**Compact air cylinder, 20 mm bore, 30 mm stroke**

**Who it is for**
- Small machine builders who need a short double-acting cylinder to clamp, feed, lift or press. They buy it online from an automation brand.
- It travels by parcel. Wrong fits, mix-ups and transit damage cause most returns.

**Performance**
- Push: 157 N at 5 bar and 314 N at 10 bar, before friction. Pull: at least 100 N at 5 bar, after friction.
- Stroke: 30 mm, +1/−0.
- Stops an externally guided 0.88 kg load at 500 mm/s, at both ends, without outside stops.
- Moves from 0.5 bar.
- 5 million double strokes without relubrication, on filtered, unlubricated air, at −10 to 60 °C.

**Size and mass**
- Within a 40 mm square, switches included, and 90 mm long overall when drawn in.
- At most 220 g.

**Must fit**
- Mounting: two M5 socket screws (ISO 4762) on the diagonal of a 25.5 mm square, heads sunk, from either end.
- Load: M8 × 1.25 male thread with at least 10 mm of full thread. The rod can be held while a coupling is tightened.
- Air: two M5 × 0.8 ports for face-sealing fittings with studs up to 4 mm, both reached from one side.
- Customers' magnetic position switches: 6 mm wide, 5 mm high above their seat, held by an M3 square nut (DIN 562). They need 3 mT at 1.5 to 3 mm above the seat.

**Parcel and identification**
- Survives a 1 m drop in its carton, with no small outside parts to break off.
- Type and pressure limit stay readable in oily use.

**Volume and cost**
- 20,000 a year.
- Factory cost: €11 or less.

**Maker**
- A pneumatics firm with sawing, turning, milling, grinding, honing, sheet-metal work, welding and assembly. Its suppliers cover castings, forgings, extrusions, plastic and rubber mouldings, springs, magnets, fasteners, coatings and printing.

## Design

## What the brief asks of the cylinder

The 20 mm bore has 314 mm² of area, which gives the 157 N and 314 N of push. The hardest load is not the thrust but the stop: 0.88 kg at 0.5 m/s carries ½ × 0.88 × 0.5² = 0.11 J, with air still pushing. At 0.5 bar the push is only 15.7 N, so seal friction matters as much as strength.

## Design decisions

**1. A blind body, closed at one end only.** A tube with two loose covers is the alternative. A second cover like the front one needs a 4.8 mm flange with 0.2 mm of float, a 1 mm ring and a 1.5 mm lip, 7.5 mm in all. A solid rear wall takes 3.5 mm and saves a cover, a ring, a gasket and a leak path. The cost aim settles it.

**2. An extruded aluminium section.** The body holds about 50 cm³ of metal: 135 g in aluminium, but near 400 g in steel, which breaks the 220 g limit alone. Aluminium 6063-T6 extrudes well, and the die forms the outside and the switch mounting without milling. The section is a 36 mm square trimmed by a 47 mm circle.

**3. Switches on a corner.** The mounting screws take two opposite corners. On a flat side, a 5 mm high switch would make the cylinder 36 + 5 = 41 mm across, 1 mm more than the permitted square. A broad, low rail on a free corner has its top 18.25 mm from the axis, and its lips lie flush with the body's square. The switch then stays inside the limit, and the rail has no edge standing out to be knocked. Its T-slot is 6 mm wide inside and 3.4 mm at the mouth. The wall between slot and bore is 3.75 mm.

**4. A retaining ring holds the front collar.** A screwed cover needs several screws, and only one corner is still free. A DIN 472 ring needs one groove. At the end blow of about 1.1 kN it bears on roughly π/4 × (23² − 22²) = 35 mm², or 31 MPa. Ring and collar sit behind the front face, so only the rod's end stands out in a parcel.

**5. Urethane pads stop the piston.** Air cushions need a plug, a seal and a needle screw at each end, and the length limit leaves just 10 mm for both. A pad of 17 × 10.2 × 2.5 mm has 145 mm² of section. At a modulus of 25 MPa it gives about 1,450 N/mm, so 0.11 J plus 314 N of thrust closes it by roughly 0.65 mm, at about 1 kN. A shape-corrected estimate is 0.6 mm and 1.1 kN. The nearest metal that could strike is 1 mm away. Four vent grooves let air across the face when the stroke starts. Both ends use the same pad, so one mould serves.

**6. A 10 mm rod.** The M8 end needs a larger shank, so that a seal can slide on over the thread. A 12 mm rod pulls only 100.5 N at 5 bar, which leaves only 0.5 N for friction. A 10 mm rod pulls 118 N. It is stainless 304, against rust on the exposed length. Flats 7.9 mm apart take an 8 mm spanner and start 0.5 mm outside the front face with the rod drawn in, so they never reach the seal in service.

**7. The magnet's carrier is also the piston's nut.** A separate nut would add a piece and length. The spacer screws onto the rod's M6 × 0.75 tail. At 4 N m it clamps with about 4 / (0.2 × 0.006) = 3.3 kN, three times the end blow. Its hub passes through the magnet with 0.2 mm of play, so the bonded magnet carries no clamping load. The magnet is 19.4 mm across, below the piston's 19.88 mm surface, and cannot rub.

**8. Guides without bushings.** The rod, 9.95 mm in diameter, runs directly in the anodised collar. The piston and spacer give the second support in the bore. This saves a bushing and a wear ring, but fully out, a side force at the rod's tip is multiplied about four times at the collar. The load must therefore be guided by the machine.

**9. Seals that start at 0.5 bar.** A U-cup seals the rod, and one narrow two-way ring seals the piston with 8% squeeze. Break-away is estimated at 6 to 8 N, against 15.7 N out and 11.8 N back. The rod seal sits at the collar's outer end, so the whole guide runs in grease.

**10. Air reaches the piston at both ends.** The rear pad and the collar's nose are smaller than the bore, so each 1.5 mm drilling opens into a ring of space. At 500 mm/s the air in a drilling moves at 314 × 500 / 1.77 mm/s, or 89 m/s. The piston seal never crosses a drilling in service. Both ports are on one face.

## Making the pieces

- **Body:** sawn from the extrusion; ends, bolt holes and ports milled; bore turned and honed last, which removes the ports' burrs; hard anodised. The bore is cut 0.04 mm over size to allow for the coat.
- **Collar, piston, spacer:** turned from 6061-T6 bar. The collar is anodised; the other two are chromated.
- **Rod:** both ends turned and threaded, flats milled, shank ground centreless.
- **Pads:** injection moulded, parted at the flat back.
- **Rod and piston seals:** moulded in nitrile. Bevels set the rod seal's edges back from the parting line; the piston seal's mould must part beside the crown's tip, which seals.
- **Label:** polyester film, die-cut, on a flat face of its own.
- **Bought:** retaining ring, ring magnet, and O-rings 19 × 1.5 and 6 × 1.

The cylinder has no cables. Hoses, throttles, valve and switches belong to the machine.

## Assembly and service

1. Hold the rod by its flats. Fit the piston and its small O-ring.
2. Put the magnet on the spacer. Screw the spacer on with thread locker, to 4 N m.
3. Snap on both pads. Work the greased piston seal into its groove.
4. Push the piston into the greased bore over its 20° lead-in.
5. Fit the rod seal and the large O-ring to the collar. Slide the collar over a sleeve on the rod's thread.
6. Fit the retaining ring. Test for leaks and smooth travel at 0.5 bar, then apply the label.

The 1.3 g of grease is meant to last for life. The ring comes out for factory rework; customers replace the whole cylinder.

## Check against the brief

- **Push:** met, 157 and 314 N before friction.
- **Pull after friction:** 118 N less 8 N would leave 110 N, but the seals grip harder at 5 bar. Friction there must not exceed 17.8 N and isn't known yet; to be tested.
- **Stroke:** 30.4 mm at first touch and about 30.8 mm with the pads pressed at 10 bar. That leaves 0.2 mm for errors in the machined lengths and both pads, whose tolerances must be added up before release; to be gauged.
- **Stopping 0.88 kg at 500 mm/s:** to be tested; estimated pad closure 0.6 mm of the 1 mm available.
- **Start at 0.5 bar:** to be tested; the return stroke has the smaller margin.
- **Life and temperature:** to be tested.
- **Size:** met, 80 mm long of the 90 mm allowed, and 36.1 mm across the label. A 6 × 5 mm switch reaches (18.25 + 5 + 3) / √2 = 18.6 mm from the axis toward each side, so it stays inside the 40 mm square.
- **Mass:** met by estimate, 180 g; the volumes put it nearer 190 g.
- **Mounting, rod thread and ports:** met. The M8 thread is 12 mm long, including a 0.8 mm chamfer, and the ports have 4.5 mm of full thread.
- **Switch field:** estimated at 7.1 to 5.4 mT; to be tested.
- **Parcel drop and label life:** to be tested.
- **Cost:** not costed, so the €11 isn't shown; the pieces and assembly have to be priced at 20,000 a year. The one-piece rear wall, extruded rail, retaining ring, shared pad and bushless guide serve it.

Known weak spots: the rod bears only a few newtons from the side, and the exact limit is still to be calculated for the listing; the wall beside each bolt counterbore is 0.75 mm, and its strength in a drop is still open; and with both ports vented, only seal friction holds the rod. A raised 0.88 kg load weighs 0.88 × 9.81 = 8.6 N, more than the 6 to 8 N of friction, and can fall. The online listing and the instructions in the carton therefore demand a mechanical catch on the machine that holds a raised load when the air fails.

design.py (build123d, millimetres) builds the pieces and their assembly, and ends with product, the parts list, where each made piece names the folder of its shop programs. Its other words: bodies: what moves as one, the first standing still; joins: how the copies of a body hold; joints: a tree, each at 0 in the pose drawn; flexible: thin and springy; stops: copies that meet at the end of a range; order: each copy with the way it comes from, and how far; show: about six seconds of the product at work; stands: false if it is held, hung or bolted down; mounted: what a wall, door or bench holds; part_of: the larger machine; yearly: how many are made in a year; spec: the ratings, loads, sizes and flows of such a product; drives: what moves each axis; tools: tool points with their payload.

FILE: design.py
"""Compact double-acting air cylinder: bore 20, stroke 30, piston magnet, rubber bumpers, male rod end.

Every round piece is built about Z, with +Z toward the rod's tip.
"""

from math import pi, radians, sqrt, tan

from build123d import *


BORE_D = 20
STROKE = 30
TRAVEL = STROKE + 0.4  # bumper to bumper, so that the stroke holds +1/0 at every tolerance
ROD_D = 10
CHAMFER = 0.3
EDGE_BREAK = 0.2
LEAD_IN_ANGLE = 20  # of the body's edges that the seals are pushed past

# Anodised fits are drawn as finished. The coat closes a hole by its own thickness, so each is cut larger by the allowance
BODY_COAT_UM, BODY_ALLOWANCE = 25, 0.04  # bore and seat end 0.015 over size, in the middle of H8
COLLAR_COAT_UM, COLLAR_ALLOWANCE = 10, 0.02  # the rod guide ends 0.01 over size, in the middle of H8

# Body
BODY_L = 31.5 + STROKE
BODY_W = 36
CORNER_D = 47  # the circle that trims the square's corners
BLEND_R = 0.5  # on every long edge of the extrusion
REAR_WALL = 3.5
SEAT_D, SEAT_DEPTH = 22, 7.5  # H8, for the collar
BORE_LEAD_IN, SEAT_LEAD_IN, GROOVE_LEAD_IN = 1, 1, 0.8  # each opens to its seal's fitted diameter
RING_GROOVE_D, RING_GROOVE_W, BODY_LIP = 23, 1.1, 1.5  # DIN 472 for a 22 bore
BOLT_SQUARE, BOLT_HOLE_D = 25.5, 5.5  # two M5 through-bolts on a diagonal
COUNTERBORE_D, COUNTERBORE_DEPTH = 9, 7  # for ISO 4762 M5 heads, at both ends
BOLT_HOLES = [(side * BOLT_SQUARE / 2, -side * BOLT_SQUARE / 2) for side in (1, -1)]

# Ports, for M5 x 0.8 fittings that seal on the face
PORT_D, PORT_PITCH, PORT_THREAD_L = 5, 0.8, 4.5  # full thread to ISO 16030, for studs up to 4 long
PORT_CORE_D, PORT_DEPTH, ORIFICE_D = PORT_D - PORT_PITCH, 7, 1.5  # deep enough for the tap's lead
REAR_PORT_Z, FRONT_PORT_Z = 5.5, BODY_L - 10.5
PORTS_Z = [REAR_PORT_Z, FRONT_PORT_Z]

# Switch rail, on a corner without a bolt hole; its lips lie flush with the square.
# It is broad and low, so that a switch 1.5 to 3 above the lips sees 7.1 to 5.4 mT of the magnet
RAIL_ANGLE, RAIL_FOOT, RAIL_W = 225, 14, 15
RAIL_TOP = (BODY_W / 2 - BLEND_R) * sqrt(2) + 2 * BLEND_R - RAIL_W / 2
RAIL_LIP, RAIL_MOUTH = 1.5, 3.4
NUT_SLOT_W, NUT_SLOT_H = 6, 3  # for a DIN 562 M3 square nut

# Label
LABEL_L, LABEL_W, LABEL_R, LABEL_T = 26, 16, 2, 0.1
LABEL_FROM_FRONT = 29

# Bumpers, alike at both ends: urethane of 90 Shore A, free to bulge outward, with a bead that snaps into a neck.
# 0.11 J and the thrust of 10 bar together close one by 0.6, with 1.1 kN
BUMPER_D, BUMPER_HOLE_D, BUMPER_T = 17, 10.2, 2.5
BUMPER_PROUD = 1  # of the nearest metal that could strike
NECK_D, NECK_W, BUMPER_PLAY = 9, 0.8, 0.1  # on the rod and on the spacer's stud
BEAD_D, BEAD_T = NECK_D + BUMPER_PLAY, NECK_W - BUMPER_PLAY
VENTS, VENT_W, VENT_DEPTH = 4, 1.2, 0.5  # let air across the face at the stroke's end

# Piston, clamped between the rod's shoulder and the spacer
PISTON_D, PISTON_L = BORE_D - 0.12, 5
PISTON_HOLE_D = 6  # H7
RECESS_D, RECESS_DEPTH = 18.2, 1  # leaves room round the front bumper, and clears the collar's nose
PISTON_GROOVE_D, PISTON_GROOVE_W, PISTON_GROOVE_Z = 14, 1.7, 1.2
SOCKET_D, SOCKET_DEPTH = 12, 1  # H7, centres the spacer's hub
PISTON_GASKET_D, PISTON_GASKET_CORD = 6, 1  # O-ring
GASKET_SEAT_D, GASKET_SEAT_DEPTH = 7.6, 1.3

# Magnet, and the spacer that carries it and is the piston's nut
MAGNET_D, MAGNET_HOLE_D, MAGNET_T = 19.4, 12.2, 4
MAGNET_PLAY = 0.2  # the hub, not the magnet, takes the clamping
STUD_D, STUD_L = ROD_D, BUMPER_T - BUMPER_PROUD  # for the rear bumper
FLANGE_T = 1.8
HUB_D, HUB_L = SOCKET_D - 0.03, MAGNET_T + MAGNET_PLAY + SOCKET_DEPTH
SPACER_L = STUD_L + FLANGE_T + HUB_L
TAIL_THREAD_D, TAIL_PITCH = 6, 0.75  # ISO 261 M6 x 0.75
RUN_OUT_D, RUN_OUT_L = 6.4, 1  # clears the end of the tail's thread
PIN_HOLES, PIN_HOLE_D, PIN_CIRCLE_D = 2, 2, 15  # for a two-pin driver

# Retaining ring, DIN 472 22 x 1, as fitted
RING_T, RING_BACK_W, RING_TIP_W = 1, 2.5, 1.4
RING_LUG_H, RING_LUG_W, RING_EYE_D, RING_GAP = 4.2, 3.8, 2, 5

# Places along the axis from the rear face, with the rod drawn in
SPACER_Z = REAR_WALL + BUMPER_PROUD
MAGNET_Z = SPACER_Z + SPACER_L - HUB_L
PISTON_Z = SPACER_Z + SPACER_L - SOCKET_DEPTH
SHOULDER_Z = PISTON_Z + PISTON_L - RECESS_DEPTH
COLLAR_Z = SHOULDER_Z + BUMPER_T + TRAVEL
RING_Z = BODY_L - BODY_LIP - RING_T

# Collar
COLLAR_D, COLLAR_L = SEAT_D - 0.08, RING_Z - COLLAR_Z
COLLAR_FLOAT = 0.2  # between the seat's step and the ring
NOSE_D = 17.5  # turned down so that the front port stays open
NOSE_L = BODY_L - SEAT_DEPTH + COLLAR_FLOAT - COLLAR_Z
BOSS_D, BOSS_L = 13, 2
TUBE_GASKET_D, TUBE_GASKET_CORD = 19, 1.5  # O-ring
GASKET_GROOVE_D, GASKET_GROOVE_W, GASKET_GROOVE_Z = 19.6, 2, NOSE_L + 1
SEAL_GROOVE_D, SEAL_GROOVE_W, SEAL_WALL = 14, 3.2, 0.8  # at the outer end, so that the whole rod guide runs in grease
SEAL_GROOVE_Z = COLLAR_L - SEAL_WALL - SEAL_GROOVE_W
MOUTH_D = 11.2  # the rod seal is pushed in through it and snaps behind it

# Rod, measured from its shoulder
SHANK_D = ROD_D - 0.05
ROD_OUT = 18.5  # tip to front face, drawn in
ROD_L = BODY_L + ROD_OUT - SHOULDER_Z
THREAD_D, THREAD_PITCH, THREAD_L, ROD_END_L = 8, 1.25, 12, 14
TIP_CHAMFER = 0.8
RAMP_ANGLE = 30
RAMP_L = (SHANK_D - THREAD_D) / 2 / tan(radians(RAMP_ANGLE))
FLATS_AF, FLATS_L = 7.9, 4  # for an 8 mm spanner
FLATS_LEDGE = 0.2  # behind each flat; from it a ramp carries the rod seal up onto the shank
TAIL_D, TAIL_L = PISTON_HOLE_D - 0.03, SHOULDER_Z - SPACER_Z - CHAMFER  # also the thread's 6g crests
TAIL_THREAD_L, TAIL_CHAMFER = 7.5, 0.5  # the piston gasket sits on the plain length behind it
ROD_TURN = 35

# Moulded seals, nitrile of 70 Shore A, at their free size
CUP_L, CUP_DEPTH, CUP_ROOT_W = 2.8, 1.6, 0.4  # rod seal
CUP_LIP_T, CUP_FLARE, CUP_HEEL_PLAY = 0.8, 0.3, 0.05
CUP_BEVEL_L = 0.4  # sets each sealing edge back from the mould's parting
CROWN_W, WAIST_W, WAIST_R = 1.4, 0.9, 0.5  # piston seal; its waist gives way and holds grease
CROWN_SQUEEZE, FOOT_SQUEEZE = 0.15, 0.1  # 8% in all, on a section moulded to ISO 3302 class M1

FROM_BASE = (Align.CENTER, Align.CENTER, Align.MIN)
FROM_TOP = (Align.CENTER, Align.CENTER, Align.MAX)


def lead_in(length):
    """How much a lead-in of that length opens a diameter."""
    return 2 * length * tan(radians(LEAD_IN_ANGLE))


def circles(part, *places):
    """The part's round edges about Z at each (diameter, z)."""
    return [e for e in part.edges().filter_by(GeomType.CIRCLE) for d, z in places
            if abs(2 * e.radius - d) < 1e-3 and (e.arc_center - Vector(0, 0, z)).length < 1e-3]


def ring(outer_d, inner_d, z, width):
    """A plain ring standing on z: the room of a groove."""
    with BuildPart() as groove:
        with BuildSketch(Plane.XY.offset(z)):
            Circle(outer_d / 2)
            Circle(inner_d / 2, mode=Mode.SUBTRACT)
        extrude(amount=width)
    return groove.part


def body_profile():
    """The extruded section: label face +X, port face +Y, switch rail between -X and -Y."""
    outward = (Align.MIN, Align.CENTER)
    with BuildSketch() as profile:
        Rectangle(BODY_W, BODY_W)
        Circle(CORNER_D / 2, mode=Mode.INTERSECT)
        with PolarLocations(RAIL_FOOT, 1, RAIL_ANGLE):
            Rectangle(BODY_W, BODY_W, align=outward, mode=Mode.SUBTRACT)
            Rectangle(RAIL_TOP - RAIL_FOOT, RAIL_W, align=outward)
        with PolarLocations(RAIL_TOP - RAIL_LIP - NUT_SLOT_H, 1, RAIL_ANGLE):
            Rectangle(NUT_SLOT_H, NUT_SLOT_W, align=outward, mode=Mode.SUBTRACT)
            Rectangle(BODY_W, RAIL_MOUTH, align=outward, mode=Mode.SUBTRACT)
        fillet(profile.vertices(), BLEND_R)
    return profile.sketch


def make_body():
    step = BODY_L - SEAT_DEPTH
    with BuildPart() as body:
        extrude(body_profile(), amount=BODY_L)
        ends = body.faces().filter_by(Plane.XY)
        chamfer([edge for end in ends for edge in end.edges()], EDGE_BREAK)
        # Blind bore and collar seat, each with its lead-in
        with BuildSketch(Plane.XZ):
            Polygon((0, REAR_WALL), (BORE_D / 2, REAR_WALL), (BORE_D / 2, step - BORE_LEAD_IN),
                    ((BORE_D + lead_in(BORE_LEAD_IN)) / 2, step), (SEAT_D / 2, step), (SEAT_D / 2, BODY_L - SEAT_LEAD_IN),
                    ((SEAT_D + lead_in(SEAT_LEAD_IN)) / 2, BODY_L), (0, BODY_L), align=None)
        revolve(axis=Axis.Z, mode=Mode.SUBTRACT)
        # Ring groove; its unloaded wall has a lead-in for the tube gasket
        with Locations((0, 0, BODY_L - BODY_LIP - RING_GROOVE_W)):
            Cylinder(RING_GROOVE_D / 2, RING_GROOVE_W, align=FROM_BASE, mode=Mode.SUBTRACT)
            Cone(SEAT_D / 2, (SEAT_D + lead_in(GROOVE_LEAD_IN)) / 2, GROOVE_LEAD_IN, align=FROM_TOP, mode=Mode.SUBTRACT)
        # Bolt holes, counterbored from both ends
        for x, y in BOLT_HOLES:
            with Locations(Pos(x, y, BODY_L), Pos(x, y, 0) * Rot(180, 0, 0)):
                CounterBoreHole(BOLT_HOLE_D / 2, COUNTERBORE_D / 2, COUNTERBORE_DEPTH)
                CounterSinkHole(COUNTERBORE_D / 2, COUNTERBORE_D / 2 + EDGE_BREAK, COUNTERBORE_DEPTH, 90)
        # Ports and their drillings into the bore
        with Locations(*[Plane((0, BODY_W / 2, z), z_dir=(0, 1, 0)) for z in PORTS_Z]):
            CounterSinkHole(PORT_D / 2, PORT_D / 2 + EDGE_BREAK, PORT_THREAD_L, 90)
            CounterBoreHole(ORIFICE_D / 2, PORT_CORE_D / 2, PORT_DEPTH, depth=BODY_W / 2)
    return body.part


def make_rod():
    """Origin at the shoulder, between the front bumper's neck and the threaded tail."""
    rod_end = ROD_L - ROD_END_L
    flat, flat_end = FLATS_AF / 2, rod_end - FLATS_L
    ramp_x = flat + FLATS_LEDGE
    with BuildPart() as rod:
        with BuildSketch(Plane.XZ):
            Polygon((0, 0), (NECK_D / 2, 0), (NECK_D / 2, NECK_W), (SHANK_D / 2, NECK_W), (SHANK_D / 2, rod_end - RAMP_L),
                    (THREAD_D / 2, rod_end), (THREAD_D / 2, ROD_L), (0, ROD_L), align=None)
        revolve(axis=Axis.Z)
        Cylinder(TAIL_D / 2, TAIL_L, align=FROM_TOP)
        chamfer(circles(rod, (THREAD_D, ROD_L)), TIP_CHAMFER)
        chamfer(circles(rod, (TAIL_D, -TAIL_L)), TAIL_CHAMFER)
        chamfer(circles(rod, (SHANK_D, NECK_W)), EDGE_BREAK)
        # Spanner flats and their ramps
        with BuildSketch(Plane.XZ):
            Polygon((flat, rod_end), (flat, flat_end), (ramp_x, flat_end),
                    (ROD_D, flat_end - (ROD_D - ramp_x) / tan(radians(RAMP_ANGLE))), (ROD_D, rod_end), align=None)
            mirror(about=Plane.YZ)
        extrude(amount=ROD_D, both=True, mode=Mode.SUBTRACT)
    return rod.part


def make_piston():
    with BuildPart() as piston:
        Cylinder(PISTON_D / 2, PISTON_L, align=FROM_BASE)
        add(ring(BORE_D, PISTON_GROOVE_D, PISTON_GROOVE_Z, PISTON_GROOVE_W), mode=Mode.SUBTRACT)
        with Locations((0, 0, PISTON_L)):
            CounterBoreHole(PISTON_HOLE_D / 2, RECESS_D / 2, RECESS_DEPTH)
        Cylinder(SOCKET_D / 2, SOCKET_DEPTH, align=FROM_BASE, mode=Mode.SUBTRACT)
        with Locations((0, 0, SOCKET_DEPTH)):
            Cylinder(GASKET_SEAT_D / 2, GASKET_SEAT_DEPTH, align=FROM_BASE, mode=Mode.SUBTRACT)
        chamfer(circles(piston, (PISTON_D, 0), (PISTON_D, PISTON_L), (SOCKET_D, 0), (GASKET_SEAT_D, SOCKET_DEPTH),
                        (PISTON_HOLE_D, PISTON_L - RECESS_DEPTH)), CHAMFER)
        chamfer(circles(piston, (PISTON_D, PISTON_GROOVE_Z), (PISTON_D, PISTON_GROOVE_Z + PISTON_GROOVE_W),
                        (RECESS_D, PISTON_L)), EDGE_BREAK)
    return piston.part


def make_magnet_spacer():
    with BuildPart() as spacer:
        with BuildSketch(Plane.XZ):
            Polygon((0, 0), (STUD_D / 2, 0), (STUD_D / 2, STUD_L), (PISTON_D / 2, STUD_L), (PISTON_D / 2, STUD_L + FLANGE_T),
                    (HUB_D / 2, STUD_L + FLANGE_T), (HUB_D / 2, SPACER_L), (0, SPACER_L), align=None)
        revolve(axis=Axis.Z)
        add(ring(BORE_D, NECK_D, STUD_L - NECK_W, NECK_W), mode=Mode.SUBTRACT)
        with Locations((0, 0, SPACER_L)):
            CounterBoreHole(TAIL_THREAD_D / 2, RUN_OUT_D / 2, RUN_OUT_L)
        with PolarLocations(PIN_CIRCLE_D / 2, PIN_HOLES):
            Hole(PIN_HOLE_D / 2)
        chamfer(circles(spacer, (STUD_D, 0), (PISTON_D, STUD_L), (HUB_D, SPACER_L)), CHAMFER)
        chamfer(circles(spacer, (PISTON_D, STUD_L + FLANGE_T), (RUN_OUT_D, SPACER_L), (TAIL_THREAD_D, 0)), EDGE_BREAK)
    return spacer.part


def make_collar():
    top = COLLAR_L + BOSS_L
    with BuildPart() as collar:
        with BuildSketch(Plane.XZ):
            Polygon((0, 0), (NOSE_D / 2, 0), (NOSE_D / 2, NOSE_L), (COLLAR_D / 2, NOSE_L), (COLLAR_D / 2, COLLAR_L),
                    (BOSS_D / 2, COLLAR_L), (BOSS_D / 2, top), (0, top), align=None)
        revolve(axis=Axis.Z)
        with Locations((0, 0, top)):
            CounterBoreHole(ROD_D / 2, MOUTH_D / 2, top - SEAL_GROOVE_Z)
        add(ring(SEAT_D, GASKET_GROOVE_D, GASKET_GROOVE_Z, GASKET_GROOVE_W), mode=Mode.SUBTRACT)
        with Locations((0, 0, SEAL_GROOVE_Z)):
            Cylinder(SEAL_GROOVE_D / 2, SEAL_GROOVE_W, align=FROM_BASE, mode=Mode.SUBTRACT)
        chamfer(circles(collar, (NOSE_D, 0), (ROD_D, 0), (BOSS_D, top), (MOUTH_D, top)), CHAMFER)
        chamfer(circles(collar, (COLLAR_D, NOSE_L), (COLLAR_D, COLLAR_L), (ROD_D, SEAL_GROOVE_Z),
                        (MOUTH_D, SEAL_GROOVE_Z + SEAL_GROOVE_W)), EDGE_BREAK)
    return collar.part


def make_bumper():
    """A urethane ring: vent grooves across its striking face, on z = 0, and the snap bead inside its back."""
    with BuildPart() as pad:
        Cylinder(BUMPER_D / 2, BUMPER_T, align=FROM_BASE)
        with Locations(Rot(180, 0, 0)):
            CounterBoreHole(BEAD_D / 2, BUMPER_HOLE_D / 2, BUMPER_T - BEAD_T)
        with PolarLocations(BUMPER_D / 2, VENTS):
            Box(BUMPER_D, VENT_W, VENT_DEPTH, align=FROM_BASE, mode=Mode.SUBTRACT)
    return pad.part


def make_rod_seal():
    """A U-cup; its back-bevelled lips end on z = 0 and face the pressure."""
    inner, outer = ROD_D / 2, SEAL_GROOVE_D / 2
    middle = (inner + outer) / 2
    with BuildPart() as seal:
        with BuildSketch(Plane.XZ) as section:
            with BuildLine():
                Polyline((middle, CUP_DEPTH), (middle + CUP_ROOT_W / 2, CUP_DEPTH), (outer + CUP_FLARE - CUP_LIP_T, 0),
                         (outer, 0), (outer + CUP_FLARE, CUP_BEVEL_L), (outer - CUP_HEEL_PLAY, CUP_DEPTH),
                         (outer - CUP_HEEL_PLAY, CUP_L), (middle, CUP_L))
                mirror(about=Plane.YZ.offset(middle))
            make_face()
            fillet(section.vertices().group_by(Axis.Y)[-1].filter_by(lambda v: abs(v.X - middle) > CUP_ROOT_W), EDGE_BREAK)
        revolve(axis=Axis.Z)
    return seal.part


def make_piston_seal():
    """A narrow two-way ring about z = 0: a round crown and foot, with a waist between them."""
    inner, outer = PISTON_GROOVE_D / 2 - FOOT_SQUEEZE, BORE_D / 2 + CROWN_SQUEEZE
    with BuildPart() as seal:
        with BuildSketch(Plane.XZ) as section:
            with Locations((inner + CROWN_W / 2, 0), (outer - CROWN_W / 2, 0)):
                Circle(CROWN_W / 2)
            with Locations(((inner + outer) / 2, 0)):
                Rectangle(outer - inner - CROWN_W, WAIST_W)
            fillet(section.edges().filter_by(GeomType.LINE).vertices(), WAIST_R)
        revolve(axis=Axis.Z)
    return seal.part


def make_label():
    with BuildPart() as label:
        with BuildSketch():
            RectangleRounded(LABEL_L, LABEL_W, LABEL_R)
        extrude(amount=LABEL_T)
    return label.part


def make_retaining_ring():
    r = RING_GROOVE_D / 2
    eye_y = (RING_GAP + RING_LUG_W) / 2
    eye_x = sqrt((r - RING_LUG_H + RING_LUG_W / 2) ** 2 - eye_y**2)
    with BuildPart() as clip:
        with BuildSketch():
            Circle(r)
            with Locations(((RING_BACK_W - RING_TIP_W) / 2, 0)):
                Circle(r - (RING_BACK_W + RING_TIP_W) / 2, mode=Mode.SUBTRACT)
            with Locations((eye_x, eye_y), (eye_x, -eye_y)):
                Circle(RING_LUG_W / 2)
                Rectangle(RING_LUG_H, RING_LUG_W, align=(Align.MIN, Align.CENTER))
                Circle(RING_EYE_D / 2, mode=Mode.SUBTRACT)
            Circle(r, mode=Mode.INTERSECT)
            Rectangle(RING_GROOVE_D, RING_GAP, align=(Align.MIN, Align.CENTER), mode=Mode.SUBTRACT)
        extrude(amount=RING_T)
    return clip.part


def make_magnet():
    with BuildPart() as magnet:
        Cylinder(MAGNET_D / 2, MAGNET_T, align=FROM_BASE)
        Hole(MAGNET_HOLE_D / 2)
        chamfer(magnet.edges().filter_by(GeomType.CIRCLE), EDGE_BREAK)
    return magnet.part


def make_o_ring(bore_d, cord):
    with BuildPart() as o_ring:
        Torus((bore_d + cord) / 2, cord / 2)
    return o_ring.part


def on_axis(z, turn=0):
    """The place on the cylinder's axis, z from its rear face. It lies label up, front face at x = 0, rod toward -x."""
    return Location((BODY_L, 0, BODY_W / 2), (0, -90, 0)) * Location((0, 0, z), (0, 0, turn))


def point(z, y=0):
    return [BODY_L - z, y, BODY_W / 2]


if __name__ == "__main__":
    assembly = Compound(children=[
        on_axis(0) * make_body(),  # Body-1
        Location((LABEL_FROM_FRONT, 0, BODY_W)) * make_label(),  # Label-1
        on_axis(COLLAR_Z) * make_collar(),  # Collar-1
        on_axis(COLLAR_Z + SEAL_GROOVE_Z + SEAL_GROOVE_W - CUP_L) * make_rod_seal(),  # Rod seal-1
        on_axis(COLLAR_Z + GASKET_GROOVE_Z + GASKET_GROOVE_W / 2) * make_o_ring(TUBE_GASKET_D, TUBE_GASKET_CORD),  # Tube gasket-1
        on_axis(RING_Z) * make_retaining_ring(),  # Retaining ring-1
        on_axis(SHOULDER_Z, -ROD_TURN) * make_rod(),  # Rod-1
        on_axis(PISTON_Z) * make_piston(),  # Piston-1
        on_axis(PISTON_Z + SOCKET_DEPTH + GASKET_SEAT_DEPTH / 2) * make_o_ring(PISTON_GASKET_D, PISTON_GASKET_CORD),  # Piston gasket-1
        on_axis(PISTON_Z + PISTON_GROOVE_Z + PISTON_GROOVE_W / 2) * make_piston_seal(),  # Piston seal-1
        on_axis(MAGNET_Z) * make_magnet(),  # Magnet-1
        on_axis(SPACER_Z) * make_magnet_spacer(),  # Magnet spacer-1
        on_axis(SHOULDER_Z + BUMPER_T) * Rot(180, 0, 0) * make_bumper(),  # Front bumper-1
        on_axis(REAR_WALL) * make_bumper(),  # Rear bumper-1
    ])

# Supply: filtered, unlubricated air at 0.5 to 10 bar from the host's 5/2 valve. The rear port drives the rod out, the front port draws it in.
# The cylinder has no wires or boards; switches on the rail, throttles and the stop circuit belong to the host.
# Lubrication: 1.3 g of grade 2 lithium soap grease, for life, put in at the steps of the order that name it
# Greased, the seals bear on bore and rod with 27 N and break away at 6 to 8 N; 0.5 bar pushes with 15.7 N and pulls with 11.8 N.
WORKING_BAR, LIMIT_BAR = 5, 10
PUSH_PER_BAR = pi / 4 * BORE_D**2 / 10  # N
AIR_WAY_D = 1.2  # the least passage that gives 500 mm/s
FRONT, REAR = [-1, 0, 0], [1, 0, 0]

product = {
    "name": "Compact air cylinder, bore 20, stroke 30",
    "yearly": 20000,
    "pieces": {
        "Body": {"folder": "body", "material": "aluminium 6063-T6", "finish": "#c9c2b4 anodised aluminium"},
        "Label": {"folder": "label", "material": "PET", "finish": "#d8d8d6 plastic"},
        "Collar": {"folder": "collar", "material": "aluminium 6061-T6", "finish": "anodised aluminium"},
        "Rod": {"folder": "rod", "material": "stainless steel 304", "finish": "stainless steel",
                "threads": [{"male": True, "d": TAIL_THREAD_D, "pitch": TAIL_PITCH, "from": [0, 0, -TAIL_L], "to": [0, 0, TAIL_THREAD_L - TAIL_L]}]},
        "Piston": {"folder": "piston", "material": "aluminium 6061-T6", "finish": "aluminium"},  # chromated
        "Magnet spacer": {"folder": "magnet_spacer", "material": "aluminium 6061-T6", "finish": "aluminium",  # chromated
                          "threads": [{"male": False, "d": TAIL_THREAD_D, "pitch": TAIL_PITCH, "from": [0, 0, SPACER_L - RUN_OUT_L], "to": [0, 0, 0]}]},
        "Front bumper": {"folder": "bumper", "material": "TPU", "finish": "#d9c48a plastic"},
        "Rear bumper": {"folder": "bumper", "material": "TPU", "finish": "#d9c48a plastic"},
        "Rod seal": {"folder": "rod_seal", "material": "rubber NBR", "finish": "black rubber"},
        "Piston seal": {"folder": "piston_seal", "material": "rubber NBR", "finish": "black rubber"},
        "Tube gasket": {"bought": f"ORING {TUBE_GASKET_D}x{TUBE_GASKET_CORD}", "material": "rubber NBR", "finish": "black rubber"},
        "Piston gasket": {"bought": f"ORING {PISTON_GASKET_D}x{PISTON_GASKET_CORD}", "material": "rubber NBR", "finish": "black rubber"},
        "Retaining ring": {"bought": f"internal retaining ring (circlip) DIN 472 {SEAT_D} x {RING_T}, phosphated", "material": "spring steel",
                           "finish": "blackened steel", "grams": 1.1, "flexible": True},
        "Magnet": {"bought": f"bonded NdFeB ring magnet {MAGNET_D} x {MAGNET_HOLE_D} x {MAGNET_T}, axially poled", "material": "bonded NdFeB",
                   "finish": "dark grey plastic", "grams": 4.3},
    },
    "bodies": {
        "barrel": ["Body-1", "Label-1", "Collar-1", "Rod seal-1", "Tube gasket-1", "Retaining ring-1"],
        "rod": ["Rod-1", "Piston-1", "Piston gasket-1", "Piston seal-1", "Magnet-1", "Magnet spacer-1", "Front bumper-1", "Rear bumper-1"],
    },
    "joins": [
        ["Rod-1", "Magnet spacer-1", "glue"],  # high-strength thread locker
        ["Front bumper-1", "Rod-1", "snap"],
        ["Rear bumper-1", "Magnet spacer-1", "snap"],
        ["Retaining ring-1", "Body-1", "snap"],
        ["Label-1", "Body-1", "glue"],  # self-adhesive
    ],
    # Air drives the slide; nothing drives or restrains the turn
    "joints": [{"name": "rod", "type": "turn-slide", "on": "barrel", "moves": "rod", "at": point(COLLAR_Z), "axis": FRONT, "range": [0, TRAVEL]}],
    "stops": [
        {"joint": "rod.slide", "at": 0, "between": ["Rear bumper-1", "Body-1"]},
        {"joint": "rod.slide", "at": TRAVEL, "between": ["Front bumper-1", "Collar-1"]},
    ],
    # The ratings are the push, before seal friction; the pull is three quarters of it, 118 and 236 N
    "drives": [{"joint": "rod.slide", "by": ["Body-1", "Piston-1"], "rated": round(WORKING_BAR * PUSH_PER_BAR),
                "peak": round(LIMIT_BAR * PUSH_PER_BAR), "speed": 500, "brake": False}],
    # The bumpers take 0.11 J: this mass, guided by the host, at full speed
    "tools": [{"on": "Rod-1", "at": point(BODY_L + ROD_OUT), "payload_kg": 0.88}],
    "order": [
        {"put": ["Body-1"]},  # washed; the bore and its lead-ins are greased
        {"group": "piston and rod", "steps": [
            {"put": ["Rod-1"]},  # held by its flats
            {"put": ["Piston-1"], "from": REAR, "travel": 15},
            {"put": ["Piston gasket-1"], "from": REAR, "travel": 15},
            {"group": "spacer and magnet", "steps": [
                {"put": ["Magnet spacer-1"]},
                {"put": ["Magnet-1"], "from": FRONT, "travel": 10},
            ]},
            {"put": ["@spacer and magnet"], "from": REAR, "travel": 15},  # screwed on with thread locker, to 4 N m: 3.3 kN of clamp
            {"put": ["Rear bumper-1"], "from": REAR, "travel": 10},
            {"put": ["Front bumper-1"], "from": FRONT, "travel": 70},
            {"put": ["Piston seal-1"], "from": REAR, "travel": 15},  # greased, and pushed up a fitting cone over the lands
        ]},
        {"put": ["@piston and rod"], "from": FRONT, "travel": 65},  # the seal's groove is filled with grease; lands and rod are greased
        {"group": "collar and seals", "steps": [
            {"put": ["Collar-1"]},
            {"put": ["Rod seal-1"], "from": FRONT, "travel": 10},  # packed with grease, and pushed lips first through a funnel into the mouth
            {"put": ["Tube gasket-1"], "from": REAR, "travel": 12},  # greased, and pushed up a fitting cone over the flange
        ]},
        {"put": ["@collar and seals"], "from": FRONT, "travel": 40},  # the rod guide is greased; a thin sleeve covers the rod's thread
        {"put": ["Retaining ring-1"], "from": FRONT, "travel": 25},  # closed with pliers on its way in
        {"put": ["Label-1"], "from": [0, 0, 1], "travel": 10},
    ],
    "show": [
        {"move": {"rod.slide": TRAVEL}, "seconds": 1.4},
        {"move": {"rod.slide": TRAVEL}, "seconds": 0.6},
        {"move": {"rod.slide": 0}, "seconds": 1.2},
        {"move": {"rod.slide": TRAVEL}, "seconds": 0.7},
        {"move": {"rod.slide": 0}, "seconds": 0.7},
        {"move": {"rod.slide": TRAVEL}, "seconds": 0.7},
        {"move": {"rod.slide": 0}, "seconds": 0.7},
    ],
    "stands": False,
    "mounted": ["Body-1"],  # by the host's two M5 through-bolts
    "part_of": "clamping or feeding station of a machine",
    "spec": {
        "size": [BODY_L + ROD_OUT, BODY_W, BODY_W],
        "grams": 180,
        "mates": [["Rod-1", "M8"], ["Body-1", "M5"]],
        "loads": [{"in": "Body-1", "bar": LIMIT_BAR}, {"joint": "rod.slide", "newtons": round(LIMIT_BAR * PUSH_PER_BAR)}],
        # Each way ends in its chamber, and carries the exhaust back on the other stroke
        "flows": [
            {"of": "air", "bar": LIMIT_BAR, "in": point(REAR_PORT_Z, BODY_W / 2 - 1), "out": point(REAR_WALL + BUMPER_T / 2, (BUMPER_D + BORE_D) / 4), "bore": AIR_WAY_D},
            {"of": "air", "bar": LIMIT_BAR, "in": point(FRONT_PORT_Z, BODY_W / 2 - 1), "out": point(COLLAR_Z - STROKE / 2, NOSE_D / 2), "bore": AIR_WAY_D},
        ],
    },
}
